Subject: Brush deburring and polishing cell, twelve a year

Hello,

We are a start-up that refurbishes cutting tools for small grinding shops. We want to place machines with our customers, and the first two must be with users this year. Please design an enclosed cell in which a six-axis arm takes drills from a tray, deburrs and polishes them on two wheel brushes, cleans them and puts them back. We expect to build 12 a year at about 90,000 euros each.

The typical part is a drill blank, 8 mm by 70 mm, in batches of at least 15. The arm must carry 4 kg, gripper included, on an ISO 9409-1-31.5-4-M5 flange. We want to repair it ourselves down to its drives, so a sealed bought arm is no use to us. The brushes are 203 mm across and 25.4 mm wide, with a 50.8 mm bore and a 3,600 rpm limit. They need at least 25 m/s at the rim. One person with hand tools must be able to change them without removing fixed panels.

Operators load from the back, and must be able to do so while a part is being brushed. The front faces an aisle, where visitors watch. Opening it may take no more than 100 mm of that aisle. The sides and back have service lanes.

The cell may be 2.3 m wide, 2.0 m deep and 2.3 m high, without supply lines and with side and rear doors shut. It may weigh 1,500 kg. Supply is 400 V three-phase at 16 A, and air at 6 bar. Abrasive dust and polishing paste must stay inside the working space.

It has to meet EN ISO 10218-2 and EN 60204-1. Locked guards must hold against a 1,000 N pull. Shoes and trolley wheels hit the front feet, so allow for 500 N there.

Regards,
Head of operations

---

**What has to move, and what may not**

The first choice is whether the brush goes to the part or the part to the brush. A 1.5 kW motor weighs about 14 kg and the arm may carry 4 kg, so the brushes stand still and the arm brings the drill.

That gives a chamber with two brush stations on the left, the arm in the middle and a loading bay behind. The wheels stand 694 and 738 mm from the arm's base axis in plan. With links of 280 and 360 mm, 80 mm to the flange and 192 mm from there to the drill's tip, the tip reaches 912 mm from the shoulder. The further wheel's centre is 774 mm away.

Loading during brushing needs a barrier between operator and arm. A light curtain would let dust out, so I use a steel shutter. Lifted clear of its hatch, it would stand about 2.58 m high, over the 2.3 m limit. It therefore slides 490 mm sideways on a guided rodless cylinder. A 25 mm bore gives 491 mm² × 0.6 MPa = 295 N. The loading door unlocks when the shutter is shut and bolted, or when everything stands still.

At the front, a hinged leaf over half the 1,020 mm bay would swing out about half a metre. I bow the front instead and let a curved 6 mm polycarbonate door slide round past a fixed pane. Only its handle comes further forward than the shut front, by 27 mm. The panes also give visitors their view.

**A frame that stays under 1,500 kg**

The arm needs a stiff floor. A mineral-cast slab of the deck's 1,416 by 886 mm, 150 mm thick, would weigh 450 kg and bring the cell to about 1,555 kg. A 20 mm steel deck weighs 197 kg, and still takes the M12 screws of the arm's riser in full threads. It lies on a welded frame of 80 mm square tube with 100 mm legs; lighter 40 mm tube carries the skins.

Panels are 2 mm sheet, laser cut, bent and coated. At 12 cells a year nothing here can pay for press tools. Welded frames are never exact, so each panel screw on the posts has a shim that is peeled to size. Two bent 5 mm guards stand before the front feet. A 500 N shove at their lower edge gives 500 × 56.5 / 375 = 75 MPa where they meet the legs.

The tub is stainless 304, seal-welded, because paste and wet dust collect there. Hoses draw from both brush hoods and the cleaning pot to an extractor that stands low down, below the loading bay.

**The brush stations**

A motor in line with each spindle would be 245 mm long, and there are only 200 mm between chamber wall and skin. So the motors go under the deck and drive by ribbed belt at 1:1, out of the dust. At 2,850 rpm the rim runs at π × 0.203 × 47.5 = 30 m/s. Each motor plate can slide 8 mm either way, and a jack screw pushes it down to tension the belt.

The spindle runs in two angular-contact bearings at the nose and a floating ball bearing at the tail. A key drives both brush flanges, so a slipping wheel can't turn the nut. For a change, a locked door in the left side opens and the hood's front folds down. One spanner holds the 13 mm flats at the shaft's tip while another turns the 30 mm nut.

**The arm, axis by axis**

The customer wants to repair the drives, so I build the arm from cartridges that unscrew whole: frameless motor, strain wave gear, brake and encoder. Three sizes serve six axes, which keeps spares and cost down.

I take the arm stretched level, with 4 kg at 105 mm beyond the flange and estimated link masses of 4, 4, 3 and 1.5 kg from upper arm to wrist:

- Shoulder: 32 Nm from the payload and 42 Nm from the links make 74 Nm, against 130 rated and 330 peak. The brake holds 2.5 × 100 = 250 Nm.
- Elbow: 34 Nm against 65 rated. The brush force below can add 49 × 0.632 = 31 Nm, which leaves nothing spare.
- Bend: 4 × 9.81 × 0.185 = 7.3 Nm from the payload, against 16 rated. Roll has the same drive and, with the wrist bent, much the same load.
- Flange: 4 kg held 100 mm off its axis needs 4 Nm, against 10.
- Base: gravity doesn't load it. A brush force of 49 N at 0.74 m needs 36 Nm, against 130.

That brush force is the spindle's 5 Nm over the new wheel's 101.5 mm radius. On the drill's tip it adds 49 × 0.272 = 13 Nm at the bend axis. With a gripper of about 1 kg and the wrist's own weight the total is just under 16 Nm, which uses up the rating. With the full 4 kg it is 21 Nm, which the drive gives only as a short peak.

If the bend motor sat behind its gear, the wrist would stand 115 mm out on one side. I set the motor across the forearm and join it to the gear by a short toothed belt, so the cover ends at about 79 mm. A bearing in the other fork cheek shares the load.

The five big links are sand-cast in A356 with walls from about 5 mm up and machined at the joints. Milled from solid, most of each block would become chips, and a die would never pay. Cored passages need room for core prints, and these openings then serve as access under the round caps. The covers are printed in PA12, since moulds for six shapes would cost more than years of printing.

The base axis stops one degree past ±170°. I size its stop for three times peak torque: 990 Nm / 0.098 m = 10.1 kN. That calls for a 42CrMo4 dog on dowels.

**Lines, boxes and locks**

The harness climbs through the hollow shafts and thins at each joint. Two tool hoses and a sensor lead run outside from the elbow to a swivel ring. From their holder on the forearm to the ring, the longest way is 345 mm, and each has at least 390 mm there.

Gripper, changer, sensors, locks, extractor, controller and switchgear are bought. The switchgear stands in a sealed cabinet behind the right wing. Two contactors in series and a separate brake relay answer the stop circuit, and a second earth of 10 mm² comes in with the supply.

**Building and servicing it**

The frame comes first, then controller, extractor, deck and tub. Rear wall and shutter follow, then the spindle stations, built on the bench. The arm is built from its base outward and lowered onto its riser. Ceiling and side walls close the chamber; cabinet, panels and bow front come last. End and side panels have screws of their own at the corners, so one comes off without the other. The filter has its own door at the back.

**Check against the brief**

- Size: met. Over handles, isolator and pendant lead it is 2.08 m wide, 1.79 m deep with the front door open, and 2.08 m high, against 2.3, 2.0 and 2.3 m.
- Mass: met on an estimate of 1,300 kg; to be weighed.
- Supply: not shown yet. 6.5 kW is 9.4 A at 400 V, before power factor, which must be 0.59 or better for 16 A. The units' input currents have to be added up, and line chokes fitted if they come to more. The air devices are chosen for 6 bar.
- Payload: met for handling. Brushing at full spindle torque with 4 kg, or on a worn wheel, overloads the bend drive, and both together can overload the elbow's too (34 + 38 = 72 Nm against 65). This stays open: the inverters' torque limit or the contact time has to be worked out.
- Tool flange and repair: met. The flange pattern is the standard one, and every drive comes out as a cartridge, except the bend drive, which comes out as a motor unit and a gear unit.
- Rim speed: met, 30 m/s against 25 at 2,850 of the allowed 3,600 rpm, until the wheel has worn to 168 mm and must be replaced.
- Batch: met, 20 pockets.
- Brush change and loading during brushing: met by the layout, as no fixed panel comes off and the bolted shutter parts operator from arm; to be tried with users.
- Aisle: met, 27 of 100 mm.
- Locked guards at 1,000 N: to be tested. The loading door's lock beam sees about 68 MPa in bending, but the whole path needs a pull test.
- Front feet: met, 75 MPa against S235's yield of 235.
- Deburring, polishing and cleaning: need trials on real drills.
- Dust, paste and both standards: to be tested. The standards also need a risk assessment and the stop circuit's performance level.
- Cost: not costed; the parts list has to be priced against 90,000 euros. Three drive sizes, twin brush stations, bent sheet, sand castings and printed covers serve it.
- First two cells this year: open. The gear sets come in bearing housings made to order, and set the lead time, which their maker has to confirm.

Some weak spots remain. The shutter cylinder's outer screws are 850 mm apart, and one or two back walls a year may need a hole eased, so the outer holes should become slots. The spindle shaft takes five set-ups. The stop dog is reamed with its base, so a spare has to be fitted. Whoever teaches new positions must allow for the hose loop beside the tool, and should set the gripper at 45° to the tray's rows, or its finger screws just touch the next blank. A wider tray pitch or sunk screws must cure that before release.

design.py (build123d, millimetres) builds the pieces and their assembly, and ends with product, the parts list, where each made piece names the folder of its shop programs. Its other words: bodies: what moves as one, the first standing still; joins: how the copies of a body hold; joints: a tree, each at 0 in the pose drawn; stops: copies that meet at the end of a range; couples: gears, screws, belts and cables; cables: drawn only; order: each copy with the way it comes from, and how far; show: about six seconds of the product at work; yearly: how many are made in a year; spec: the ratings, loads, sizes and flows of such a product; drives: what moves each axis; tools: tool points with their payload; tolerances: datums, sizes and fits that matter, by piece. Part 1 of 7:

FILE: design.py
"""Enclosed brush deburring and polishing cell with a six-axis arm, two brush spindles and a rear loading bay."""

import functools
import math
from bisect import bisect
from collections import defaultdict, namedtuple
from contextlib import contextmanager
from itertools import accumulate, cycle

from build123d import *


# ---------------------------------------------------------------- Sizes of the cell
WIDTH = 2000
DEPTH = 1500
SKIRT, SEAM, TOP, SEAM_GAP = 75, 1035, 2075, 3  # the panels' lower edge, parting and upper edge
BAY = 510  # half the bay's width
SKIN, PLATE = 2, 3  # sheet thicknesses
HEM, WRAP, CORNER = 20, 60, 41  # shallow and deep flanges, and those that cover half a corner post
WING = WIDTH / 2 - BAY
LOWER_H, UPPER_H = SEAM - SKIRT, TOP - SEAM - SEAM_GAP
LOWER_SCREWS, UPPER_SCREWS = (130, 555, 980), (1090, 1555, 2020)

# Welded frame; tubes are (width, height, wall)
LEG, BEAM, BAR, DEEP_BAR = (100, 100, 4), (80, 80, 4), (40, 40, 3), (40, 80, 3)
SHIM = 2  # laminated shims, peeled to size, take up the welded frame's tolerance under the panels' screws and over the upper track
FRAME_X = WIDTH / 2 - SKIN - SHIM  # outer faces of the corner posts
BAY_POST_X = BAY + SKIN + SHIM + BAR[0] / 2
FRAME_Y = HEM + SKIN + BAR[0]  # front face of the base
POST_Y = FRAME_Y - BAR[0] / 2
FRAME_LOW, FRAME_HIGH, FRAME_TOP = 80, 800, 2070
FOOT_PAD, FOOT_NUT, FOOT_T = 12, 8, 20
LEG_LOW = FOOT_PAD + FOOT_NUT + FOOT_T
FLOOR_TAB, TAB_Y, TAB_HOLE = (LEG[0], 59, 5), 4, (8, 43)  # toe guards before the front feet: width, height, thickness; hole and its height
LEG_X = (-FRAME_X + LEG[0] / 2, 620)
BASE_X = (LEG_X[0] + LEG[0] / 2, LEG_X[1] - LEG[0] / 2)
LONG_BEAM = BASE_X[1] - BASE_X[0]
CROSS_BEAM = DEPTH - 2 * (FRAME_Y + BEAM[0])
STATION_BEAM_X = BASE_X[0] + BEAM[0] / 2
LOW_CROSS_X, HIGH_CROSS_X = (STATION_BEAM_X, -330, 130, 530), (STATION_BEAM_X, -165, 50, 530)
OUTRIGGER = FRAME_X - LEG_X[1] - LEG[0] / 2
ROOF_RAIL = DEPTH - 2 * (FRAME_Y + BAR[0])
DECK_T, DECK_RIGHT = 20, 520
DECK = FRAME_HIGH + DECK_T
FLOOR_PLATE = (1120, 1200)
SIDE_INSET = 121  # the side panels' flanges stop short of the legs

# Bow front; angles count from the middle toward the right
BOW_R, BAND_R = 1100, 1106
BOW_Y = round(math.sqrt(BOW_R**2 - BAY**2))
BOW_ANGLE, BAND_ANGLE = 27.4, 27.6
BAND_H, SILL, SILL_SUNK = 112, 1145, 8  # the lower track lies partly behind the band
HEADER = TOP - BAND_H
BOW_H = SILL - BAND_H - SKIN - SKIRT
TRACK_Z = SILL - SILL_SUNK
SILL_RAIL, RIB_BACK = 760, 18
BOW_RIBS = (560, 950)
LATCH_Z = 1000
CATCH_AT = (SILL_RAIL / 2 - BAR[0], POST_Y - 8, BOW_RIBS[1] - 5)  # screw heads on the sill posts, which catch the unlatched bow panel by its hooks
TRACK_T, TRACK_R, GROOVE_W, GROOVE_DEPTH = 10, (1034, 1092), 6.6, 8
TRACK_SCREWS, TRACK_SCREW_R = (-25, -12.5, 0, 12.5, 25), 1042
LEAF_T, FIXED_R, DOOR_R = 6, 1062, 1084
FIXED_SPAN, DOOR_SPAN = (-28.3, -1.2), (-1.6, 27.5)
DOOR_TRAVEL = DOOR_SPAN[0] + DOOR_SPAN[1]
LEAF_LOW = TRACK_Z + TRACK_T - GROOVE_DEPTH
HEADROOM = 1  # over the leaves
UPPER_TRACK_Z = HEADER - SHIM
LEAF_H = UPPER_TRACK_Z - TRACK_T + GROOVE_DEPTH - HEADROOM - LEAF_LOW
STILE, STRIP, PANE_HOLE = (42, 6), (20, 6), 5.5  # the holes let the panes expand
STILE_LOW = TRACK_Z + TRACK_T + 2
STILE_H = UPPER_TRACK_Z - TRACK_T - 2 - STILE_LOW
STILE_ANGLES, STRIP_ANGLES = (-0.5, 26), (-27.6, -2.1)
MEETING_STRIP = (30, 12)  # narrows the gap between the two panes to 4
JAMB_SEAL, JAMB_SEAL_L = (16, 12), UPPER_TRACK_Z - TRACK_Z - 2 * TRACK_T  # a foam strip on the left wing, which the fixed pane's edge squeezes by a third
LIP_FOOT, LIP = (14, 2), (18, 1.2)  # the locked doors shut on a soft lip, which leaves their bolts free to lift: width and thickness of each part
JAMB_LIP_H, JAMB_LIP_Y = 11, 27  # the lip on the right wing, as the door's edge bends it, and its root
STILE_SCREWS = [1268 + 162 * k for k in range(4)]
STRIP_SCREWS = [*STILE_SCREWS, 1912]
HANDLE_Z, HANDLE_L, HANDLE_D, HANDLE_PITCH, HANDLE_OUT = 1520, 375, 25, 300, 30
SPACER_L = 30

# Control station on the right wing
CONTROL_X, CONTROL_W = (WIDTH / 2 + BAY) / 2 + 8, 296
CONTROL_Z = (1413, 1616, 1815)  # lower edge, parting, upper edge
SCREEN_PLATE_T, BUTTON_PLATE_T = 3, 5
SCREEN, SCREEN_CUT, SCREEN_LIT, SCREEN_Z = (237, 167), (221, 151), (206, 119), 1728
BUTTON_Z, BUTTON_PITCH, BUTTON_HOLE, STOP_Z = 1554, 67, 22.3, 1481

# Chamber and hatch
ROOM_X, ROOM_Y, RIM, CEILING = (-800, 505), (66, 950), 1135, 2028
ROOM_W, ROOM_MID = ROOM_X[1] - ROOM_X[0], sum(ROOM_X) / 2
WALL_FLANGE = 45
HATCH_POSTS = (ROOM_X[0] + BAR[0] / 2, 292, ROOM_X[1] - BAR[0] / 2)
PANEL_RAIL_X = 550
ROOF_RAILS = (-FRAME_X + BAR[0] / 2, *HATCH_POSTS, PANEL_RAIL_X, FRAME_X - BAR[0] / 2)
BACK_WALL_Y = ROOM_Y[1] + SKIN + DEEP_BAR[1]
BACK_WALL_Z = (1100, CEILING - 9)
RECESS_X, RECESS_Z, TRIM = (-700, 256), (1178, 1922), (25, 41)
HATCH_X, HATCH_TOP = (-229, 256), 1862
HATCH_SILL, HATCH_SILL_X = (36, 20), (-750, 284)
SHUTTER_X, SHUTTER_Z, SHUTTER_TRAVEL = (-750, -224), (1164, 1880), 490  # shut, it laps the hatch by 10 or more all round
SLIDER_X, SLIDER_Y, CYLINDER_Z, END_CAP = (-635, -235), 979, 1898, 16
HANGER, HANGER_LOW, SHUTTER_BAR = (55, 117, 4), 1848, (30, 4)
SHUTTER_Y = SLIDER_Y + SHUTTER_BAR[1]
HATCH_BAR = (12, 44)  # jambs and head, which reach from the back wall to 2 behind the shutter
GUIDE_X, GUIDE, GUIDE_GROOVE, SHUTTER_CLEAR = (-755, 268), (79, 20), (5, 10), 3  # the guide is the hatch's threshold too
GUIDE_TOP = SHUTTER_Z[0] - SHUTTER_CLEAR + GUIDE_GROOVE[1]
JAMB_L, HEAD_L = HATCH_TOP - GUIDE_TOP - 1, HATCH_X[1] - HATCH_X[0] + 2 * HATCH_BAR[0]
SENSOR_RAIL, SENSOR_RAIL_X, SENSOR_RAIL_Z = (20, 10), (-690, -155), 1852
WALL_SEAL = (30, 5)  # squeezed to 4 between the bay posts and the side walls' front flanges
WALL_FRONT_SCREWS, WALL_SPACER = [1200 + 190 * k for k in range(5)], (15, ROOM_Y[0] - FRAME_Y)  # each flange is screwed to its post over spacers that lie in the seal; the right one carries the front lock
VENT, VENT_AT, CABINET_VENT = (280, 320), (10, 680), (764, 680)
LAMP_X, LAMP_Y, LAMP_Z, LAMP_L, LAMP_D = -560, 440, 1980, 420, 40  # one under the ceiling, one on the right wall
SHELF, SHELF_X, SHELF_Z, SHELF_RAIL, SHELF_RAIL_Y = (600, 385), -30, 1172, 500, 1300
BIN, BIN_AT = (182, 200, 68), (172, 1150)
TRAY, TRAY_AT, TRAY_PITCH, TRAY_POCKET = (160, 144, 25), (-4, 1110), 32, (8.5, 18)  # in the middle of the hatch, beside the bin
CAMERA_AT = (TRAY_AT[0], 1130)  # over the tray, behind the shutter's hoses
DOOR_H, DOOR_BAR, DOOR_GAP, PANE_T, PANE_LIP = 546, (45, 45, 5), 4, 4, 24  # the two hinged guard doors: at the loading bay, and at the brushes
LOADING_W, LOADING_AT = DOOR_H, (9, 1505)
BRUSH_DOOR_W, BRUSH_DOOR_AT = 700, (500, 1391)  # in the left side: y and z
JAMB, JAMB_GAP, LOCK_BEAM, HINGE_PITCH = (30, 50, 2), 12, (100, 8), 380  # each door hangs in a steel frame right behind the skin
JAMB_SCREW_OFFSET = 6  # the panel's screws stand outward of the jamb's middle, clear of the pane; each jamb is drilled for both sides of the door
SEAL_FRAME_LAP, DOOR_SEAL_H, JAMB_TAB = 28, 7.3, (70, 40)  # the brush door bends its lip seal down to that height
FILTER_DOOR, FILTER_DOOR_AT, FILTER_DOOR_LAP = (540, 580), (-230, 430), 8  # in the lower rear panel, behind the extractor
FILTER_KEEPER = (50, 18, 16, 20)  # width, height, foot and lip
GUARD_SWITCH, ACTUATOR, SWITCH_GAP = (40, 98, 31), (34, 36, 30), 3
BOLT_D, BOLT_L, BOLT_TRAVEL, BOLT_HOLE = 8, 30, 10, (10, 8)  # a spring throws each switch's bolt down into its actuator, and a solenoid lifts it
ACTUATOR_BLOCK, ACTUATOR_X = 20, ROOM_X[1] - 21
FRONT_SWITCH = (88, 1873)  # y and z on the right wall
LOCK_INSET, LOCK_H = 56, 380  # a hinged door's guard switch: from the door's free edge, and above its middle
ACTUATOR_BRACKET, BRACKET_BEND = (40, 8, 54), 15  # carries the front lock's 1000 N: width, thickness and height; bend radius
LOCK_ANGLE, LOCK_BEND, LOCK_NOTCH = (50, 48, 55, 8), 12, 62  # stands on the door's top bar and carries the lock's 1000 N at 90 MPa: width, foot, height, thickness; bend radius
SWITCH_LOW = LOCK_H - GUARD_SWITCH[1] / 2
LOCK_BEAM_H = SWITCH_LOW + 2 + LOCK_BEAM[0] / 2
PULL_PITCH, PULL_FOOT = 240, 7  # the hinged doors' handles
MOUNTING_X, MOUNTING_W, MOUNTING_Z, DIN_RAIL_L = PANEL_RAIL_X + BAR[0] / 2, 1060, (730, 2066), 640
CABINET, CABINET_Z, CABINET_DOOR_T = (1000, 800, 405), 1580, 22  # a sealed steel enclosure, whose walls shed the gear's 170 W at 12 K; its door is flush with the right side
CABINET_PLATE, CABINET_BOSS, CABINET_LIP = (940, 730), 15, 12
CABINET_PLATE_HOLE = 8  # wide holes under heavy washers take up the scatter of the enclosure's bosses
CABINET_LATCH, CABINET_HINGES, CABINET_SWING = 42 - CABINET[0] / 2, (-300, 300), 120
ENTRY_PLATE, ENTRY_AT, ENTRY_PITCH, ENTRY_COUNT = (236, 64, 6), (400, 285), 9, 22  # two plates of sealing membranes in its floor: from the middle, and from its back
REAR_CONTROL_X, REAR_CONTROL_Z = 385, (1500, 1590, 1680, 1400)  # beside the door's jamb: stop button, the button that asks for the door, mode key and pendant socket
PENDANT, PENDANT_AT, PENDANT_POCKET = (190, 280, 44), (560, 1220), 90  # the teach pendant, and the height of its holder
AIR_UNIT, AIR_UNIT_AT = (130, 190, 80), (850, 620)  # outside on the lower rear panel, where it is locked off, read and drained

# Brush stations
STATION_Y, BRUSH_Z, MOTOR_Z = (300, 700), 1040, 415
STATION_PLATE = (180, 1040, 12)
BRUSH_D, BRUSH_W, BRUSH_BORE = 203, 25.4, 50.8
PULLEY_D, PULLEY_W, PULLEY_AT = 71, 20, -40
HOUSING_L, HOUSING_D, HOUSING_FLANGE, NOSE_CAP_T = 116, 80, (120, 12), 10
COLLAR_END, BRUSH_FLANGE = 133, (80, 10)
SPINDLE_END, SPINDLE_TIP = 221, (16, 12, 13)  # the tip's diameter and length, and the size across its flats, by which a spanner holds the spindle
BRUSH_KEYWAY, BRUSH_WASHER = (8, 36, 4), (21, 37, 3)  # DIN 6885 A 8 x 7 x 36 drives both flanges, so that a slipping brush can't turn the nut
STATION_RIB, STATION_RIB_Y = (10, 65), 84
KEYWAY, PULLEY_SEAT, PULLEY_HUB = (6, 18, 3.5), 18.98, (36, 10)
BELT_GUARD, WASHER_T = (100, 750), 3
HOOD, HOOD_FOOT, HOOD_WEB, DOSER_H = (260, 374, 165), 30, 94, 218
HOOD_FLAP, FLAP_LAP = (154, 240), 8  # closes the hood's front up to where the tool comes in, and folds down for a brush change
MOTOR_PLATE, MOTOR_PLATE_SCREWS, MOTOR_SLOT, BELT_TAKE_UP = (160, 200, 6, 30), (126, 150), 9, 8  # width, height, thickness and flange; it slides that far each way
JACK_BLOCK, JACK_OUT, JACK_GAP = (30, 30, 16), 19, 14
PASTE_TANK, PASTE_TANK_AT = (180, 290), (-230, 290)  # behind the bow panel; 5 litres are 10,000 shots
EXTRACTION_X, EXTRACTION_D = -740, 50
POT_AT, POT, POT_FOOT = (300, 260), (114.3, 2, 170), (170, 4)
RACK_AT, RACK_POST, RACK_FOOT, RACK_FORK = (400, 640), 150, (110, 110, 4), (170, 330, 6)
PARK_X, PARK_Y, PARK_PINS = -80, (50, -50), 50  # a place for each of the two tools, with two pins that locate its collar
NEST, NEST_AT, GAUGE_AT = (40, 40, 30), (-100, 135), (-100, -135)

# ---------------------------------------------------------------- Sizes of the arm
ARM_AT = (-57, 580)
RISER_FLANGE, RISER_TUBE, RISER_TOP = (260, 15), (168, 8, 77), (200, 19.6)  # the top is ground flat after welding
HAND_HOLE, HARNESS_PLATE = 112, (128, 170)  # the way to the base's board from below, and its lid
HARNESS_INSERT, HARNESS_SOCKET, HARNESS_PLUG = (52, 34), (96, 44, 6), (60, 42, 66)  # the connector in the lid, for motors, bus and air
ARM_Z = DECK + SKIN + RISER_FLANGE[1] + RISER_TUBE[2] + RISER_TOP[1]
SHOULDER_H, UPPER_ARM, FOREARM, FLANGE = 340, 280, 360, 80
HEADING, LEAN, PITCH = 44, -15, 8
COLUMN_D, SHOULDER_D, ELBOW_D, WRIST_D = 156, 150, 106, 88
FOOT, FOOT_BOLTS = (190, 20), 150
BASE_H, TURRET_LOW, SPIGOT_D, SPIGOT_H = 132, 156, 142, 18
TURRET_PLAY, FOREARM_PLAY = 0.12, 0.04  # they slip on their hubs' spigots, in a milled and in a bored seat; the play comes off the spigot
WALL, STOCK, PRINT = 5, 2, 25  # casting wall, machining stock, core print
# Where each output face lies: above the foot, beside the arm's middle plane, or along the forearm
OUT_1, OUT_2, OUT_3, OUT_4, OUT_5 = 144, 88, 70, 136, 31.5
RECESS = 1.5  # each link centres on the output ring by this much
RECESS_PLAY = 0.1  # lets recess and dowel meet the bought ring at once
DOWEL_OUT, WRIST_DOWEL_OUT = 4, 3  # how far a link's dowel reaches into the output ring; the wrist's has to pass the fork's cheek
TURRET_BACK, SHOULDER_FACE, ELBOW_FACE, ELBOW_BACK = 52, 122, 96, 44  # faces under the round caps
ARM_INNER, SHOULDER_FLOOR, ELBOW_FLOOR, WRIST_FLOOR = 60, 9, 7, 4.5
NOSE_FACE, ELBOW_END, ROLL_BAND, ROLL_SPIGOT = -58, 133, 142, (68, 16)
FOREARM_NEAR, FORK_GAP, FORK_ROOT, BEND_MOTOR = 44, 35, 290, 250
WRIST_HALF = OUT_5 + RECESS
TRUNNION_D, SUPPORT = 42, (35, 47, 7)
CARRIER, CARRIER_SCREWS = (82, 66), (73, 20)  # outline; screw circle and angle
COVER_WALL, GASKET_T, GASKET_SET = 2.5, 1.5, 1.2  # gaskets as cut, and as squeezed
BIG_CAP, SMALL_CAP = (112, 20, 100, 88), (96, 14, 86, 74)  # diameter, height, screw circle, opening
BEND_PULLEY, PULLEY_GAP, BELT_TRAVEL = (25.5, 9), 1.5, 1  # the bend motor shifts that far each way to tension its belt
FLAT, FLAT_FROM = 0.5, 1.2  # depth of the drive flats on the motor shafts, and where the front one begins
# Rows of the lofted links: along, then across (from, to), height (from, to), fullness and widest line
UPPER_ARM_ROWS = [(10, 62, 117, -64, 64, 3.5, 0), (75, 62, 117, -60, 60, 3.5, 0), (140, 62, 107, -51, 51, 3.5, 0), (205, 62, 98, -45, 45, 3.5, 0), (270, 62, 93, -45, 45, 3.5, 0)]
ELBOW_ROWS = [(-64, -41, 41, -55, 36, 4, 0), (-22, -42, 42, -58, 57, 4, 0), (22, -42, 42, -57, 58, 3.5, 0), (70, -42, 42, -48, 49, 2.6, 0), (110, -42, 42, -42, 42, 2, 0), (139, -42, 42, -42, 42, 2, 0)]
NOSE_ROWS = [(-116, -37, 37, -55, -7, 3.5, -31), (-88, -39, 39, -56, 8, 4, -24), (NOSE_FACE, -41, 41, -55, 38, 4, -9)]
FOREARM_ROWS = [(110, -40, 40, -40, 40, 2, 0), (162, -40, 40, -40, 40, 2, 0), (184, -44, 50, -42, 42, 2.8, 0), (214, -49, 62, -45, 45, 7, 0), (290, -49, 62, -46, 46, 9, 0), (408, -49, 62, -46, 46, 9, 0)]
FOREARM_ROOM_ROWS = [(156, -31, 31, -31, 31, 2, 0), (180, -34, 37, -35, 35, 2.4, 0), (214, -37, 48, -38, 38, 4, 0), (284, -37, 48, -40, 40, 4, 0)]
# Tool, measured from the flange
CHANGER_D, MASTER_H, TOOL_PLATE_H, COLLAR = 50, 24, 18, (64, 8)
SWIVEL_Z, SWIVEL_PORTS, TORQUE_ARM = (1, 21), (-11, 0, 11), (12, 66, 2)  # the changer's rotary feed-through, which the wrist holds still
GRIPPER, JAW_H, FINGER_H = (64, 32, 55), 8, 37
JAW_TRAVEL, JAW_SPARE = 5, 1  # the whole stroke, and what is left of it when the fingers are on the part
PART_D, PART_L, PART_OUT = 8, 70, 42
GRIPPER_AT = MASTER_H + TOOL_PLATE_H + COLLAR[1]
FINGER_AT = GRIPPER_AT + GRIPPER[2] + JAW_H
BOARD_T, SPACER_H, PLUG_H, BOARD_SLOT = 1.6, 6, 6, 7.6  # a board slips off the harness by its slot, in which the motor's connector stands
ENCODER_RING, ENCODER_GAP = (4.5, 4), 1.4  # the ring magnet's wall and height, and the room under it for the board's sensors
CONNECTOR, SOCKET_H = (6.8, 8.6), 5  # its width and its height when mated
PILOT_H, BRAKE_PILOT_H = 1.5, 0.8  # the spigots that centre reducer and brake on the motor
BEND_TAIL = (5, 11, 5)  # the bend shaft's second bearing, in the reducer's output ring
BEND_TAIL_SEAT = BEND_TAIL[0] + 0.005  # k5
MARK_D = 3  # a pair of drilled dots at each joint lines up in the mastering pose: arm upright and facing the hatch, forearm level, wrist straight
# The hard stop of axis 1 meets a degree past each end of its range, and bears three times the drive's peak torque
STOP_H, STOP_NOSE, STOP_BUFFER = 147.5, (12, 20), (20, 18, 3)  # its height; the dog's nose, wide and thick; the pad on each side of it
DOG_FACE, DOG_FOOT, DOG_Z = 88, (56, 54), 102  # the dog is dowelled and screwed to a pad at the back of the base
DOG_SCREWS, DOG_DOWELS = (36, 32), 36
LUG_FACE, LUG_FOOT, LUG_NOSE, LUG_SCREWS = 73.5, (52, 8, 20), (10, 34.5), 34  # the lug is dowelled and screwed to a flat on the turntable


class Drive:
    """One size of drive cartridge. Its z runs toward the output, from 0 between motor and reducer.
    The reducers are flat gear sets of sizes 32, 25 and 17 (110, 85 and 60 across) in the bearing housings that their maker builds to order."""

    def __init__(self, name, reducer, flex, fixing, output, recess, housing, stator, bearing, brake, tie, tube, board=None):
        self.name = name
        self.d, self.spline, self.race_h, self.race_d = reducer  # outside, heights of spline and bearing, race
        self.flex = flex  # pitch diameter of the strain wave gear
        self.fix_m, self.fix_circle, self.fix_count, self.fix_length = fixing
        self.out_m, self.out_circle, self.out_count, self.dowel = output
        self.recess, self.housing, self.brake_h, self.tube = recess, housing, brake, tube
        self.stator, self.stack, self.rotor = stator  # outside, length with windings, rotor
        self.shaft, self.bearing_d, self.bearing_w = bearing
        self.tie_m, self.tie_circle, self.tie_length = tie  # the screws through brake and cap
        self.brake_d = housing - 1  # brake and board pass the link's bore ahead of the housing
        self.board, self.board_circle = board or (self.brake_d, self.brake_d - 5.5)  # a smaller board passes the opening under its cap
        self.pilot = (flex + 6, flex + 1)  # outside and inside
        self.bearing_seat, self.hub_bore = self.bearing_d + 0.03, self.shaft + 0.04  # room for retaining compound
        self.out = self.spline + self.race_h + 2
        self.wall = self.bearing_w + 2
        self.cap_z = -(self.wall + self.stack + 4)
        self.brake_z = self.cap_z - self.wall
        self.spacer_z = self.brake_z - brake
        self.board_z = self.spacer_z - SPACER_H
        self.bore = tube + 1 + (tube > 15)
        self.lead_r, self.lead_d = min(self.stator / 2 - 3.5, self.board / 2 - 6), 4  # the way of the motor's leads
        self.socket_r = max(self.lead_r, self.shaft / 2 + 9)
        plug_r, pad_r = self.board / 2 - 6.5, self.board / 2 - 6
        self.plugs = {name: (r * math.cos(math.radians(a)), r * math.sin(math.radians(a)), a) for name, r, a in (("in", plug_r, 60), ("out", plug_r, -60), ("brake", pad_r, 152), ("valve", pad_r, -152), ("sensor", pad_r, -90))}


LARGE = Drive("Large", (126, 20, 18, 100), 80, (5, 114, 8, 50), (8, 56, 6, 6), 34, 100, (85, 26, 52), (25, 37, 7), 16, (3, 92.5, 30), 18, (84, 76))
MEDIUM = Drive("Medium", (90, 15, 15, 70), 60, (4, 81, 8, 45), (5, 42, 6, 5), 26, 72, (60, 20, 36), (20, 32, 7), 13, (2.5, 66, 30), 15)
SMALL = Drive("Small", (64, 11, 12, 47), 42, (3, 56, 6, 35), (5, 31.5, 4, 5), 20, 48, (38, 16, 24), (15, 24, 5), 11, (2, 43, 25), 11)  # output: ISO 9409-1-31.5-4-M5
FOREARM_FAR = OUT_5 + SMALL.out

# Standard sizes
PITCHES = {2: 0.4, 2.5: 0.45, 3: 0.5, 4: 0.7, 5: 0.8, 6: 1, 8: 1.25, 9: 0.75, 10: 1.5, 12: 1.75, 16: 2}  # coarse, but for the bulkhead unions' M9 x 0.75
CLEARANCE = {2: 2.4, 2.5: 2.9, 3: 3.4, 4: 4.5, 5: 5.5, 6: 6.6, 8: 9, 10: 11, 12: 13.5}
CAP_HEAD = {2: 3.8, 2.5: 4.5, 3: 5.5, 4: 7, 5: 8.5, 6: 10, 8: 13, 10: 16, 12: 18}
BUTTON_HEAD = {3: 5.7, 4: 7.6, 5: 9.5, 6: 10.5, 8: 14}
RIVET_NUT = {4: (6, 9), 5: (7, 11), 6: (9, 13), 8: (11, 16)}  # hole, and length as set; the last 1.2 diameters are threaded
SCREW_NAMES = {"ISO4762": "Cap screw", "ISO7380": "Button screw", "ISO10642": "Countersunk screw"}
CAP, BUTTON, SUNK = SCREW_NAMES

X, Y, Z = Vector(1, 0, 0), Vector(0, 1, 0), Vector(0, 0, 1)
ON_BASE = (Align.CENTER, Align.CENTER, Align.MIN)
CUT = Mode.SUBTRACT


# ---------------------------------------------------------------- Sketches and features that many pieces share
def frame(origin, z=Z, x=None):
    """A place whose z points the given way."""
    return Location(Plane(origin, x_dir=x or (Y if abs(Vector(z).X) > 0.9 else X - Vector(z) * Vector(z).X), z_dir=z))


def way_of(at, axis=Z):
    return (at * Pos(axis)).position - at.position


def ring_of(circle, count, start=0, z=0):
    return [Rot(0, 0, start + 360 * k / count) * Pos(circle / 2, 0, z) for k in range(count)]


def grid_of(dx, dy, z=0):
    return [Pos(x, y, z) for x in sorted({-dx / 2, dx / 2}) for y in sorted({-dy / 2, dy / 2})]


def outline(*corners):
    """A face through corners (x, y); a third number rounds the corner, or chamfers it if negative."""
    points, ends, edges = [Vector(c[0], c[1]) for c in corners], [], []
    for i, (p, corner) in enumerate(zip(points, corners)):
        size = corner[2] if len(corner) > 2 else 0
        u, v = (points[i - 1] - p).normalized(), (points[(i + 1) % len(points)] - p).normalized()
        half = math.radians(u.get_angle(v)) / 2
        back = size / math.tan(half) if size > 0 else -size
        ends.append((p + u * back, p + (u + v).normalized() * (size / math.sin(half) - size) if size > 0 else None, p + v * back))
    for (a, middle, b), following in zip(ends, ends[1:] + ends[:1]):
        if (b - a).length > 1e-6:
            edges.append(Edge.make_line(a, b) if middle is None else Edge.make_three_point_arc(a, middle, b))
        if (following[0] - b).length > 1e-6:
            edges.append(Edge.make_line(b, following[0]))
    face = Face(Wire(edges))
    return face if face.normal_at().Z > 0 else -face


def oblong(w, h, r=0, x=0, y=0):
    return outline(*[(x + a * w / 2, y + b * h / 2, r) for a, b in ((-1, -1), (1, -1), (1, 1), (-1, 1))])


def turn(*corners, at=Location(), mode=Mode.ADD):
    """Revolves a profile of (diameter, z, corner) about the z of a place."""
    revolve(at * (Plane.XZ * outline(*[(c[0] / 2, *c[1:]) for c in corners])), Axis(at.position, way_of(at)), mode=mode)


def disc(d, z0, z1, at=Location(), mode=Mode.ADD):
    with Locations(at * Pos(0, 0, z0)):
        Cylinder(d / 2, z1 - z0, align=ON_BASE, mode=mode)


def block(w, h, z0, z1, r=0, at=Location(), mode=Mode.ADD):
    extrude(at * Pos(0, 0, z0) * oblong(w, h, r), z1 - z0, dir=way_of(at), mode=mode)


def flange(a, b, t, depth, r=None):
    """Bends the sheet (z = 0 to t) at the edge a to b, which has the sheet on its left: up, or down if depth is negative."""
    a, b = Vector(*a), Vector(*b)
    r, up = r or t, math.copysign(1, depth)
    corners = [(0, 0), (r + t, 0, r + t), (r + t, abs(depth)), (r, abs(depth)), (r, t, r), (0, t)]
    section = outline(*[(c[0], c[1] if up > 0 else t - c[1], *c[2:]) for c in corners])
    extrude(Plane(a, x_dir=(b - a).cross(Z), z_dir=a - b) * section, (b - a).length, dir=b - a)


def pan(w, h, t, left=0, right=0, bottom=0, top=0, inset=0):
    """A sheet of outside size w by h with flanges of these depths; those at bottom and top may stop short."""
    x0, x1, y0, y1 = [side * (size / 2 - 2 * t * bool(depth)) for side, size, depth in ((-1, w, left), (1, w, right), (-1, h, bottom), (1, h, top))]
    extrude(outline((x0, y0), (x1, y0), (x1, y1), (x0, y1)), t)
    for a, b, depth in (((x0 + inset, y0), (x1 - inset, y0), bottom), ((x1, y0), (x1, y1), right), ((x1 - inset, y1), (x0 + inset, y1), top), ((x0, y1), (x0, y0), left)):
        if depth:
            flange(a, b, t, depth)


def on_bow(radius, angle):
    return Vector(radius * math.sin(math.radians(angle)), -radius * math.cos(math.radians(angle)))


def bow_strip(radius, t, start, end):
    """Part of a ring about the bow's centre, t thick inside radius."""
    arcs = [Edge.make_three_point_arc(*[on_bow(r, a) for a in (start, (start + end) / 2, end)]) for r in (radius, radius - t)]
    return Face(Wire([*arcs, *[Edge.make_line(on_bow(radius, a), on_bow(radius - t, a)) for a in (start, end)]]))


def bow_plate(radius, half, back):
    """A plate with the bow's curve in front, straight sides, and its back edge that far behind the wings' faces."""
    y = -math.sqrt(radius**2 - half**2)
    return Face(Wire([Edge.make_three_point_arc((-half, y), (0, -radius), (half, y)), *Wire.make_polygon([(half, y), (half, back - BOW_Y), (-half, back - BOW_Y), (-half, y)], close=False).edges()]))


# A hole starts at its place and runs along -z. Kinds: plain, tap (thread: its depth), ream, sunk (thread: the screw's size)
Drilling = namedtuple("Drilling", "at d depth kind thread")
HOLES = defaultdict(list)  # by piece, in its own coordinates; filled where the screws are placed


def drill_holes(piece):
    """The hole series of a piece: a hole for each screw, dowel and cable that meets it."""
    tools = []
    for at, d, depth, kind, thread in HOLES[piece]:
        half = [(0, 0.6), (d / 2, 0.6), (d / 2, -depth), (0, -depth)]
        if kind == "tap" and thread < depth:
            core = (d - PITCHES[d]) / 2
            half[2:] = [(d / 2, -thread), (core, -thread), (core, -depth), (0, -depth)]
        if kind == "sunk":
            head = 1.12 * thread
            half[1:2] = [(head + 0.6, 0.6), (d / 2, d / 2 - head)]
        tools.append(at * Solid.revolve(Plane.XZ * outline(*half), 360, Axis.Z))
    if tools:
        add(tools, mode=CUT)


# A machined face or bore of a casting: its place is the finished face or the mouth, cored is the hole that the casting has there
Seat = namedtuple("Seat", "at d depth cored fit", defaults=(0, 0, False))


def machine(seats):
    for at, d, depth, _, fit in seats:
        mouth = [(d + 1, STOCK + 5), (d + 1, 0), (d, -0.5)] if fit else [(d, STOCK + 5)]
        turn((0, STOCK + 5), *mouth, (d, -depth), (0, -depth), at=at, mode=CUT)


def drafted_ends(x0, x1):
    """Keeps what lies between x0 and x1, with the ends sloping away from the parting at z = 0."""
    extrude(Plane.XZ * outline((x0, 0), (x0 + 3, -100), (x1 - 3, -100), (x1, 0), (x1 - 3, 100), (x0 + 3, 100)), 150, both=True, mode=Mode.INTERSECT)


def core_print(d, at, start):
    """A round arm of a core, from inside the casting out through its face at that place."""
    turn((0, start), (d, start), (d, PRINT + STOCK), (0, PRINT + STOCK + d / 40), at=at)


# ---------------------------------------------------------------- Lofted bodies
def section(x, y0, y1, z0, z1, n, mid, slope, side):
    """The outline across X at x: y0 to y1 wide at height mid, z0 to z1 high. n: 2 an ellipse, 3 full, 6 nearly square; (above, below) if they differ. Both halves lean in from mid by slope, the draft."""
    y, half, edges = (y0 + y1) / 2, (y1 - y0) / 2, []
    for high, power in zip((z1 - mid, z0 - mid), n if isinstance(n, tuple) else (n, n)):
        if abs(high) < 1e-6:
            edges.append(Edge.make_line((x, y1, mid), (x, y0, mid)))
            continue
        lean = min(slope * abs(high), 0.6 * half)
        turns = [k * math.pi / 400 for k in range(401)]
        rise = [abs(math.sin(t)) ** (2 / power) if 0 < k < 400 else 0 for k, t in enumerate(turns)]
        fine = [Vector(x, y + (half - lean * r) * math.copysign(abs(math.cos(t)) ** (2 / power), math.cos(t)), mid + high * r) for t, r in zip(turns, rise)]
        run = [0, *accumulate((b - a).length for a, b in zip(fine, fine[1:]))]
        spots = [(bisect(run, s := run[-1] * k / 12) - 1, s) for k in range(1, 12)]
        points = [fine[0], *(fine[i] + (fine[i + 1] - fine[i]) * ((s - run[i]) / (run[i + 1] - run[i])) for i, s in spots), fine[-1]]
        ways = [Vector(0, -lean, way * high).normalized() * (run[-1] / 12) for way in (1, -1)]
        edges.append(Edge.make_spline(points, ways, parameters=list(range(13)), scale=False))
    return Wire([edges[side < 0], Edge.make_line((x, y0, mid), (x, y1, mid))] if side else edges)


def rounded(s, depth, how):
    """Rows that close the end s over depth: a "dome", a barrel about "y" or "z" (which narrows at its tip, for draft), or "flat" with an edge of that radius."""
    x, y0, y1, z0, z1, n, mid = s
    y, out = (y0 + y1) / 2, []
    for f in (0.12, 0.2, 0.3, 0.4, 0.5, 0.6, 0.7, 0.8, 0.87, 0.93, 0.97, 0.99, 1):
        fy, fz = {"dome": (f, f), "y": (1, f), "z": (f, 1 - (1 - f) ** 4 * 1.3), "flat": (1, 1)}[how]
        edge = abs(depth) * (1 - f) * (how == "flat")
        out.append((x + depth * (1 - math.sqrt(1 - f * f)), y + (y0 - y) * fy + edge, y + (y1 - y) * fy - edge, mid + (z0 - mid) * fz + edge, mid + (z1 - mid) * fz - edge, n, mid))
    return out


def even(rows):
    """Rows at even steps, on curves that pass through the given ones and never overshoot them: a loft through uneven sections bulges."""
    flat = [(*r[:5], *(r[5] if isinstance(r[5], tuple) else (r[5], r[5])), r[6]) for r in rows]
    steps = [math.hypot(b[0] - a[0], max(abs(v - u) for u, v in zip(a[1:5], b[1:5]))) for a, b in zip(flat, flat[1:])]
    rates = [[(v - u) / h for u, v in zip(a, b)] for a, b, h in zip(flat, flat[1:], steps)]
    slopes = [rates[0], *([2 * p * q / (p + q) if p * q > 0 else 0 for p, q in zip(a, b)] for a, b in zip(rates, rates[1:])), rates[-1]]
    out, count = [], min(max(round(sum(steps) / 15), 20), 40)
    for i in range(count):
        s, k = i * sum(steps) / (count - 1), 0
        while k < len(steps) - 1 and s > steps[k]:
            s, k = s - steps[k], k + 1
        t, h = s / steps[k], steps[k]
        r = [(1 + 2 * t) * (1 - t) ** 2 * a + t * (1 - t) ** 2 * h * p + t * t * (3 - 2 * t) * b + t * t * (t - 1) * h * q for a, b, p, q in zip(flat[k], flat[k + 1], slopes[k], slopes[k + 1])]
        out.append((*r[:5], (r[5], r[6]), r[7]))
    return out


def laid(rows, wall, start, end, past):
    rows = [(*r[:5], r[5] if len(r) > 5 else 2.5, r[6] if len(r) > 6 else (r[3] + r[4]) / 2) for r in rows]
    if wall:
        slope = lambda k, i: (rows[min(k + 1, len(rows) - 1)][i] - rows[max(k - 1, 0)][i]) / (rows[min(k + 1, len(rows) - 1)][0] - rows[max(k - 1, 0)][0])
        rows = [(r[0], *(r[i] + wall * math.hypot(1, slope(k, i)) * (1 if i % 2 else -1) for i in range(1, 5)), *r[5:]) for k, r in enumerate(rows)]
    for way, how in ((1, start), (-1, end)):
        first, rest = (rows[0], rows[1:]) if way > 0 else (rows[-1], rows[-2::-1])
        first = (first[0] + way * (wall if how else -past * bool(wall)), *first[1:])
        rows = ((rounded(first, way * max(how[0] - wall, 1), how[1]) if how else [first]) + rest)[::way]
    return even(rows)


def body(rows, wall=0.0, start=None, end=None, side=0, past=1.0, draft=1.5, at=Plane.XY):
    """A smooth solid along X through rows (x, y0, y1, z0, z1, n, mid); n and mid may be left off; mid = z0 (a flat bottom) is for solid bodies with square or dome ends only.
    start, end: (depth, "dome", "y", "z" or "flat") closes that end inside the first or last x, round or with an edge radius, and the next row lies further in than depth; None cuts it square and leaves it open.
    With wall: the room inside, which runs past an open end. side: 1 or -1 gives only what lies above or below mid; a room then reaches 1 past it, so that a half shell is the one less the other. at: where X, Y and Z lie."""
    rows = [(*r[:6], r[6] - side * bool(wall)) for r in laid(rows, wall, start, end, past)]
    near = [(rows[max(k - 1, 0)], rows[min(k + 1, len(rows) - 1)]) for k in range(len(rows))]
    steep = [min(math.hypot(1, max(abs(b[1] - a[1]), abs(b[2] - a[2])) / (b[0] - a[0])), 4) for a, b in near]
    return Solid.make_loft([at * section(*r, math.tan(math.radians(draft)) * s, side) for r, s in zip(rows, steep)])


# ---------------------------------------------------------------- The arm's castings
# Each is an outside less a cored room, then machined. Links have x forward and y along the level axes.
NEAR, FAR = frame((0, 0, 0), -Y), frame((0, 0, 0), Y)  # toward the upper arm's side, and away from it
FORWARD, BACKWARD, DOWN = frame((0, 0, 0), X), frame((0, 0, 0), -X), frame((0, 0, 0), -Z)


def along(at, distance):
    return at * Pos(0, 0, distance)


def seat_of(drive, out):
    """Where a cartridge's flange bears, if its output face lies at out."""
    return out - drive.out - drive.wall


def cartridge_seats(drive, at, out):
    face = along(at, seat_of(drive, out))
    return [Seat(face, drive.d + 2, 0, drive.housing - 2 * STOCK), Seat(face, drive.housing + 0.1, 15, drive.housing - 2 * STOCK, True)]


def hub_seats(drive, at, out, floor, face, cap):
    cored = drive.tube + 12
    return [Seat(along(at, out - RECESS) * Rot(180, 0, 0), drive.d + 3, 0, cored), Seat(along(at, out - RECESS) * Rot(180, 0, 0), drive.race_d + RECESS_PLAY, RECESS, cored, True),
            Seat(along(at, out + floor), drive.out_circle + 18, 0, cored), Seat(along(at, face), cap[0] + 8, 0, cap[3])]


BASE_SEAT = seat_of(LARGE, OUT_1)
DOG_SEAT = Pos(0, 0, DOG_Z) * along(FAR, DOG_FACE)
BASE_SEATS = [*cartridge_seats(LARGE, Location(), OUT_1), *[Seat(at, 26) for at in grid_of(FOOT_BOLTS, FOOT_BOLTS, FOOT[1] - 1)], Seat(DOG_SEAT, 88, 0, 2)]


@functools.cache
def base_outside():
    with BuildPart() as part:
        extrude(Pos(0, 0, -STOCK) * oblong(FOOT[0], FOOT[0], 20), FOOT[1] + STOCK + 1, taper=2)
        turn((0, 0), (COLUMN_D + 22, 0), (COLUMN_D + 21, FOOT[1]), (COLUMN_D + 6, FOOT[1] + 4, 8), (COLUMN_D, BASE_H, 2), (0, BASE_H))
        pad = Pos(0, DOG_FACE + STOCK + 2.5 - 16, FOOT[1] - 2) * oblong(DOG_FOOT[0] + 11, 32, 6)  # for the stop dog
        extrude(pad, DOG_Z + DOG_FOOT[1] / 2 - FOOT[1] + 2, taper=1.2)
        fillet(part.edges().filter_by(GeomType.HYPERBOLA).filter_by(lambda edge: edge.length > FOOT[1]), 3)
    return part.part


@functools.cache
def base_room():
    ring = LARGE.housing - 2 * STOCK
    with BuildPart() as part:
        turn((0, -PRINT), (140, -PRINT), (144, 0), (140, BASE_SEAT - 14, 6), (ring, BASE_SEAT - 13), (ring, BASE_SEAT + STOCK), (138, BASE_SEAT + STOCK, 3), (140, BASE_H), (137, BASE_H + PRINT), (0, BASE_H + PRINT))
    return part.part


def make_base():
    with BuildPart() as part:
        add(base_outside())
        add(base_room(), mode=CUT)
        machine([Seat(DOWN, 1.4 * FOOT[0]), *BASE_SEATS])
        drill_holes("Base")
    return part.part


NECK = SHOULDER_H - TURRET_LOW  # from the shoulder's centre down to the turret's rim
TURRET_SEATS = [Seat(along(DOWN, NECK), COLUMN_D + 10, 0, SPIGOT_D - 2 * STOCK), Seat(along(DOWN, NECK), SPIGOT_D, SPIGOT_H + 1, SPIGOT_D - 2 * STOCK, True),
                *cartridge_seats(LARGE, NEAR, OUT_2), Seat(along(FAR, TURRET_BACK), BIG_CAP[0] + 10, 0, BIG_CAP[3])]


@functools.cache
def turret_outside():
    back = -TURRET_BACK - STOCK
    with BuildPart() as part:
        turn((0, back - 2), (BIG_CAP[0] - 2, back), (SHOULDER_D, -22, 60), (SHOULDER_D, ARM_INNER - 3, 3), (0, ARM_INNER - 0.5), at=NEAR)
        turn((0, -NECK - STOCK - 2.5), (COLUMN_D, -NECK - STOCK), (COLUMN_D, -132, 70), (104, -76, 50), (92, -30), (0, -30))
        fillet([e for e in part.edges() if e.geom_type == GeomType.BSPLINE], 4)
    return part.part


@functools.cache
def turret_room():
    seat, ring = seat_of(LARGE, OUT_2), LARGE.housing - 2 * STOCK
    with BuildPart() as part:
        turn((0, -NECK - PRINT - 6), (SPIGOT_D - 2 * STOCK, -NECK - PRINT - 3), (SPIGOT_D - 2 * STOCK, SPIGOT_H + 2 - NECK), (144, SPIGOT_H + 8 - NECK), (144, -132, 64), (92, -77, 50), (80, -30), (0, -30))
        disc(SHOULDER_D + 2, seat - 14, ARM_INNER, NEAR, CUT)
        turn((0, -TURRET_BACK + 10), (108, -TURRET_BACK + 10, 4), (138, -19, 50), (138, seat - 14, 5), (ring, seat - 13), (ring, seat + STOCK), (138, seat + STOCK, 3),
             (138, ARM_INNER + PRINT), (0, ARM_INNER + PRINT + 3), at=NEAR)
        core_print(BIG_CAP[3], along(FAR, TURRET_BACK), -15)
    return part.part


def make_turret():
    with BuildPart() as part:
        add(turret_outside())
        add(turret_room(), mode=CUT)
        machine(TURRET_SEATS)
        drill_holes("Turret")
    return part.part


ELBOW_HUB = Pos(0, 0, UPPER_ARM) * NEAR
BEAM_PLANE = Plane((0, 0, 0), x_dir=Z, z_dir=X)
UPPER_ARM_SEATS = [*hub_seats(LARGE, NEAR, OUT_2, SHOULDER_FLOOR, SHOULDER_FACE, BIG_CAP), *hub_seats(MEDIUM, ELBOW_HUB, OUT_3, ELBOW_FLOOR, ELBOW_FACE, SMALL_CAP)]

@functools.cache
def upper_arm_outside():
    with BuildPart() as part:
        add(body(UPPER_ARM_ROWS, at=BEAM_PLANE))
        turn((0, ARM_INNER - 2.5), (SHOULDER_D - 1, ARM_INNER, 3), (SHOULDER_D - 1, SHOULDER_FACE - 17, 30), (BIG_CAP[0] - 2, SHOULDER_FACE + STOCK), (0, SHOULDER_FACE + STOCK + 8), at=NEAR)
        turn((0, ARM_INNER - 2), (ELBOW_D, ARM_INNER, 2), (ELBOW_D, ELBOW_FACE - 8, 16), (SMALL_CAP[0], ELBOW_FACE + STOCK), (0, ELBOW_FACE + STOCK + 7), at=ELBOW_HUB)
    return part.part


@functools.cache
def upper_arm_room():
    hubs = ((LARGE, NEAR, OUT_2, SHOULDER_FLOOR, SHOULDER_FACE, BIG_CAP, 136, 112), (MEDIUM, ELBOW_HUB, OUT_3, ELBOW_FLOOR, ELBOW_FACE, SMALL_CAP, 95, 88))
    with BuildPart() as part:
        add(body(UPPER_ARM_ROWS, WALL, at=BEAM_PLANE))
        for drive, at, out, floor, face, cap, wide, narrow in hubs:
            under, over, hole = out - RECESS - STOCK, out + floor + STOCK, drive.tube + 12
            disc(drive.d + 19, ARM_INNER, over + 0.5, at, CUT)
            turn((0, ARM_INNER - PRINT - 3), (drive.d + 8, ARM_INNER - PRINT), (drive.d + 7, under, 2), (hole, under), (hole, over), (wide, over, 3), (narrow, face - 8, 3),
                 (cap[3], face - 8), (cap[3], face + PRINT), (0, face + PRINT + 2), at=at)
    return part.part


def make_upper_arm():
    with BuildPart() as part:
        add(upper_arm_outside())
        add(upper_arm_room(), mode=CUT)
        machine(UPPER_ARM_SEATS)
        drill_holes("Upper arm")
    return part.part


NOSE_HOLE, AIR_PORTS = 36, [Pos(x, y, 56.5) for x, y in ((24, -6.5), (24, 8.5), (9, 14))]  # for the gripper, the changer's lock and the jaw sensor
ELBOW_SEATS = [*cartridge_seats(MEDIUM, NEAR, OUT_3), Seat(along(FAR, ELBOW_BACK), SMALL_CAP[0] + 10, 0, SMALL_CAP[3]), Seat(along(FORWARD, ELBOW_END), 92, 0, SMALL.d + 6),
               *cartridge_seats(SMALL, FORWARD, OUT_4), Seat(along(BACKWARD, -NOSE_FACE), 140, 0, NOSE_HOLE), *[Seat(at, 14) for at in AIR_PORTS]]


@functools.cache
def elbow_outside():
    with BuildPart() as part:
        add(body(ELBOW_ROWS))
        drafted_ends(NOSE_FACE - STOCK - 1.5, ELBOW_END + STOCK + 1)
        turn((0, -ELBOW_BACK - STOCK - 1.5), (SMALL_CAP[0], -ELBOW_BACK - STOCK), (ELBOW_D, -ELBOW_BACK + 6, 12), (ELBOW_D, ARM_INNER - 2.5, 2), (0, ARM_INNER - 0.8), at=NEAR)
    return part.part


@functools.cache
def elbow_room():
    seat, ring = seat_of(MEDIUM, OUT_3), MEDIUM.housing - 2 * STOCK
    roll_seat, roll_ring = seat_of(SMALL, OUT_4), SMALL.housing - 2 * STOCK
    with BuildPart() as part:
        add(body(ELBOW_ROWS, WALL))
        block(200, 200, NOSE_FACE + 8, roll_seat - 13, at=FORWARD, mode=Mode.INTERSECT)
        disc(ELBOW_D - 2, seat - 12.5, ARM_INNER, NEAR, CUT)
        disc(ELBOW_D - 2, ELBOW_BACK - 9.5, ARM_INNER, FAR, CUT)
        turn((0, -ELBOW_BACK + 9), (95, -ELBOW_BACK + 9, 4), (95, seat - 13, 4), (ring, seat - 13), (ring, seat + STOCK), (96, seat + STOCK, 2), (96, ARM_INNER + PRINT), (0, ARM_INNER + PRINT + 2), at=NEAR)
        turn((0, roll_seat - 20), (roll_ring, roll_seat - 20), (roll_ring, roll_seat + STOCK), (SMALL.d + 8, roll_seat + STOCK, 3), (SMALL.d + 8, ELBOW_END + PRINT), (0, ELBOW_END + PRINT + 2), at=FORWARD)
        core_print(SMALL_CAP[3], along(FAR, ELBOW_BACK), -14)
        core_print(NOSE_HOLE, along(BACKWARD, -NOSE_FACE), -20)
    return part.part


def make_elbow():
    with BuildPart() as part:
        add(elbow_outside())
        add(elbow_room(), mode=CUT)
        machine(ELBOW_SEATS)
        drill_holes("Elbow")
    return part.part


BEND_MOTOR_AT, BEND_AT = Pos(BEND_MOTOR, 0, 0) * along(FAR, FOREARM_FAR), Pos(FOREARM, 0, 0) * along(FAR, FOREARM_FAR)
SUPPORT_AT, HARNESS_AT = Pos(FOREARM, 0, 0) * along(NEAR, FOREARM_NEAR), Pos(BEND_MOTOR, 0, 0) * along(NEAR, FOREARM_NEAR)
ROOT_AT, HARNESS_HOLE, CHEEK_CORE = along(BACKWARD, -ROLL_BAND), 40, 42
HOLDER_AT, HOLDER_BORES = Pos(165, 0, 0) * along(FAR, 39.5), [Pos(x, 0, 11.5) for x in (-4.3, 0, 4.3)]  # the hoses' holder
SUPPORT_SEAT = Seat(SUPPORT_AT, SUPPORT[1] + 0.01, 12, CHEEK_CORE, True)
FOREARM_SEATS = [Seat(ROOT_AT, 90, 0, ROLL_SPIGOT[0] - 2 * STOCK), Seat(ROOT_AT, ROLL_SPIGOT[0], ROLL_SPIGOT[1] + 1, ROLL_SPIGOT[0] - 2 * STOCK, True),
                 SUPPORT_SEAT, Seat(BEND_MOTOR_AT, SMALL.housing + 2 * BELT_TRAVEL, 12, SMALL.housing - 2 * STOCK, True), Seat(BEND_AT, SMALL.d + 0.1, SMALL.out, CHEEK_CORE, True), Seat(HOLDER_AT, 12)]


@functools.cache
def forearm_outside():
    with BuildPart() as part:
        add(body(FOREARM_ROWS, end=(44, "y"), draft=3))
        drafted_ends(ROLL_BAND - STOCK - 1, 500)
        for side in (1, -1):
            loft([Pos(0, 0, side * z) * oblong(200, 2 * FORK_GAP + z / 20, 8, x=FORK_ROOT + 100 - z / 40) for z in (0, 60)], mode=CUT)
    return part.part


@functools.cache
def forearm_room():
    with BuildPart() as part:
        add(body(FOREARM_ROOM_ROWS, end=(6, "flat")))
        core_print(ROLL_SPIGOT[0] - 2 * STOCK, ROOT_AT, -22)
        core_print(SMALL.housing - 2 * STOCK, along(BEND_MOTOR_AT, 4), -30)
        core_print(HARNESS_HOLE, along(HARNESS_AT, 4), -30)
    return part.part


@functools.cache
def cheek_core():
    with BuildPart() as part:
        core_print(CHEEK_CORE, along(BEND_AT, 4), -FOREARM_FAR - 5)
        core_print(CHEEK_CORE, along(SUPPORT_AT, 4), -FOREARM_NEAR - 5)
    return part.part


def make_forearm():
    with BuildPart() as part:
        add(forearm_outside())
        add([forearm_room(), cheek_core()], mode=CUT)
        block(1000, 200, -FOREARM_NEAR, FOREARM_FAR, at=FAR, mode=Mode.INTERSECT)
        machine(FOREARM_SEATS)
        drill_holes("Forearm")
    return part.part


# ---------------------------------------------------------------- The arm's turned and milled pieces
LUG_SEAT = Seat(along(Pos(0, 0, STOP_H - OUT_1) * BACKWARD, LUG_FACE), 64, 0, 2)


def make_turntable():
    low, band, spigot, pocket = BASE_H + 2 - OUT_1, TURRET_LOW - OUT_1, SPIGOT_D - TURRET_PLAY, SPIGOT_D - 42
    with BuildPart() as part:
        turn((LARGE.tube + 12, 0, -0.5), (LARGE.race_d + RECESS_PLAY, 0), (LARGE.race_d + RECESS_PLAY, -RECESS, -0.4), (LARGE.d + 4, -RECESS), (LARGE.d + 4, low, -0.5), (COLUMN_D, low, -1), (COLUMN_D, band, -0.5),
             (spigot, band), (spigot, band + SPIGOT_H, -1), (pocket, band + SPIGOT_H, -0.5), (pocket, SHOULDER_FLOOR), (LARGE.tube + 12, SHOULDER_FLOOR, -1))
        machine([LUG_SEAT])
        drill_holes("Turntable")
    return part.part


def make_stop_dog():
    """Drawn on its pad, with y up."""
    (w, h), half, top = [size / 2 for size in DOG_FOOT], STOP_NOSE[0] / 2, STOP_H + STOP_BUFFER[1] / 2 - DOG_Z
    with BuildPart() as part:
        extrude(outline((-w, -h, 5), (w, -h, 5), (w, h, 5), (half, h, 8), (half, top, 1), (-half, top, 1), (-half, h, 8), (-w, h, 5)), STOP_NOSE[1])
        drill_holes("Stop dog")
    return part.part


def make_stop_lug():
    """Its foot lies on y = 0; the nose widens outward, so that it meets the dog's pads flat."""
    (w, t, h), (root, length) = LUG_FOOT, LUG_NOSE
    tip = root / 2 + (length - DOG_FACE + LUG_FACE) * math.tan(math.radians(9))
    with BuildPart() as part:
        extrude(outline((-w / 2, 0), (w / 2, 0), (w / 2, t, 2), (root / 2 - 1, t, 4.5), (tip, length, 1), (-tip, length, 1), (1 - root / 2, t, 4.5), (-w / 2, t, 2)), h)
        drill_holes("Stop lug")
    return part.part


def make_roll_hub():
    band, spigot, length = ROLL_BAND - OUT_4, ROLL_SPIGOT[0] - FOREARM_PLAY, ROLL_SPIGOT[1]
    with BuildPart() as part:
        turn((SMALL.tube + 5, 0, -0.5), (SMALL.race_d + RECESS_PLAY, 0), (SMALL.race_d + RECESS_PLAY, -RECESS, -0.4), (80, -RECESS, -0.8), (80, band, -0.5), (spigot, band), (spigot, band + length, -1),
             (ROLL_SPIGOT[0] - 14, band + length, -0.5), (ROLL_SPIGOT[0] - 14, band), (SMALL.tube + 5, band, -1))
        drill_holes("Roll hub")
    return part.part


WRIST_SEAT = seat_of(SMALL, FLANGE)
# The wrist is turned about its z, which is the tool's axis
WRIST_SEATS = [Seat(along(FAR, WRIST_HALF), SMALL.race_d + RECESS_PLAY, RECESS, 0, True), Seat(along(NEAR, WRIST_HALF), TRUNNION_D, WRIST_HALF + OUT_5 - WRIST_FLOOR, 0, True)]


def make_wrist():
    ball = WRIST_D / 2
    neck = math.sqrt(ball**2 - (SMALL.d / 2) ** 2)
    with BuildPart() as part:
        Sphere(ball, rotation=(0, 0, 90))
        turn((0, neck - 1), (SMALL.d, neck - 1), (SMALL.d, WRIST_SEAT, -0.5), (0, WRIST_SEAT))
        turn((0, -22), (SMALL.housing + 0.1, -22), (SMALL.housing + 0.1, WRIST_SEAT - 0.5), (SMALL.housing + 1.1, WRIST_SEAT), (0, WRIST_SEAT), mode=CUT)
        block(200, 2 * WRIST_HALF, -ball + 2, WRIST_SEAT, mode=Mode.INTERSECT)
        machine(WRIST_SEATS)
        drill_holes("Wrist")
    return part.part


def make_trunnion():
    seat = FOREARM_NEAR - WRIST_HALF - SUPPORT[2]
    with BuildPart() as part:
        turn((26, -8, -1), (TRUNNION_D + 0.07, -8, -0.6), (TRUNNION_D + 0.07, 0), (46, 0, -0.3), (46, 2, -0.3), (38, 2), (38, seat), (SUPPORT[0] + 0.01, seat),
             (SUPPORT[0] + 0.01, seat + SUPPORT[2], -0.5), (26, seat + SUPPORT[2], -1))
    return part.part


def make_bend_carrier():
    with BuildPart() as part:
        block(*CARRIER, -SMALL.wall, 0, CARRIER[1] / 2)
        turn(*[(SMALL.pilot[k], z) for k, z in ((1, 0), (0, 0), (0, PILOT_H), (1, PILOT_H))])
        turn((0, 0), (SMALL.bearing_seat + 1, 0), (SMALL.bearing_seat, -0.5), (SMALL.bearing_seat, -SMALL.bearing_w), (SMALL.bearing_d - 3, -SMALL.bearing_w), (SMALL.bearing_d - 3, -SMALL.wall), (0, -SMALL.wall), mode=CUT)
        drill_holes("Bend carrier")
    return part.part


def flats_of(s, rear):
    """Where a shaft's two drive flats lie: in front for wave generator or pulley, and from its rear end."""
    return [(FLAT_FROM, s.spline), rear]


def shaft_flats(s, spans):
    for low, high in spans:
        block(4, s.shaft, low, high, at=Pos(s.shaft / 2 - FLAT + 2, 0), mode=CUT)


def bore_flat(s, low, high):
    """Makes a hub's round bore a D."""
    block(1.5, 0.5 * s.shaft, low, high, at=Pos(s.shaft / 2 - FLAT + 0.78, 0))


BEND_SHAFT_END, BEND_TAIL_AT = -SMALL.wall - PULLEY_GAP - BEND_PULLEY[1], SMALL.spline + 2
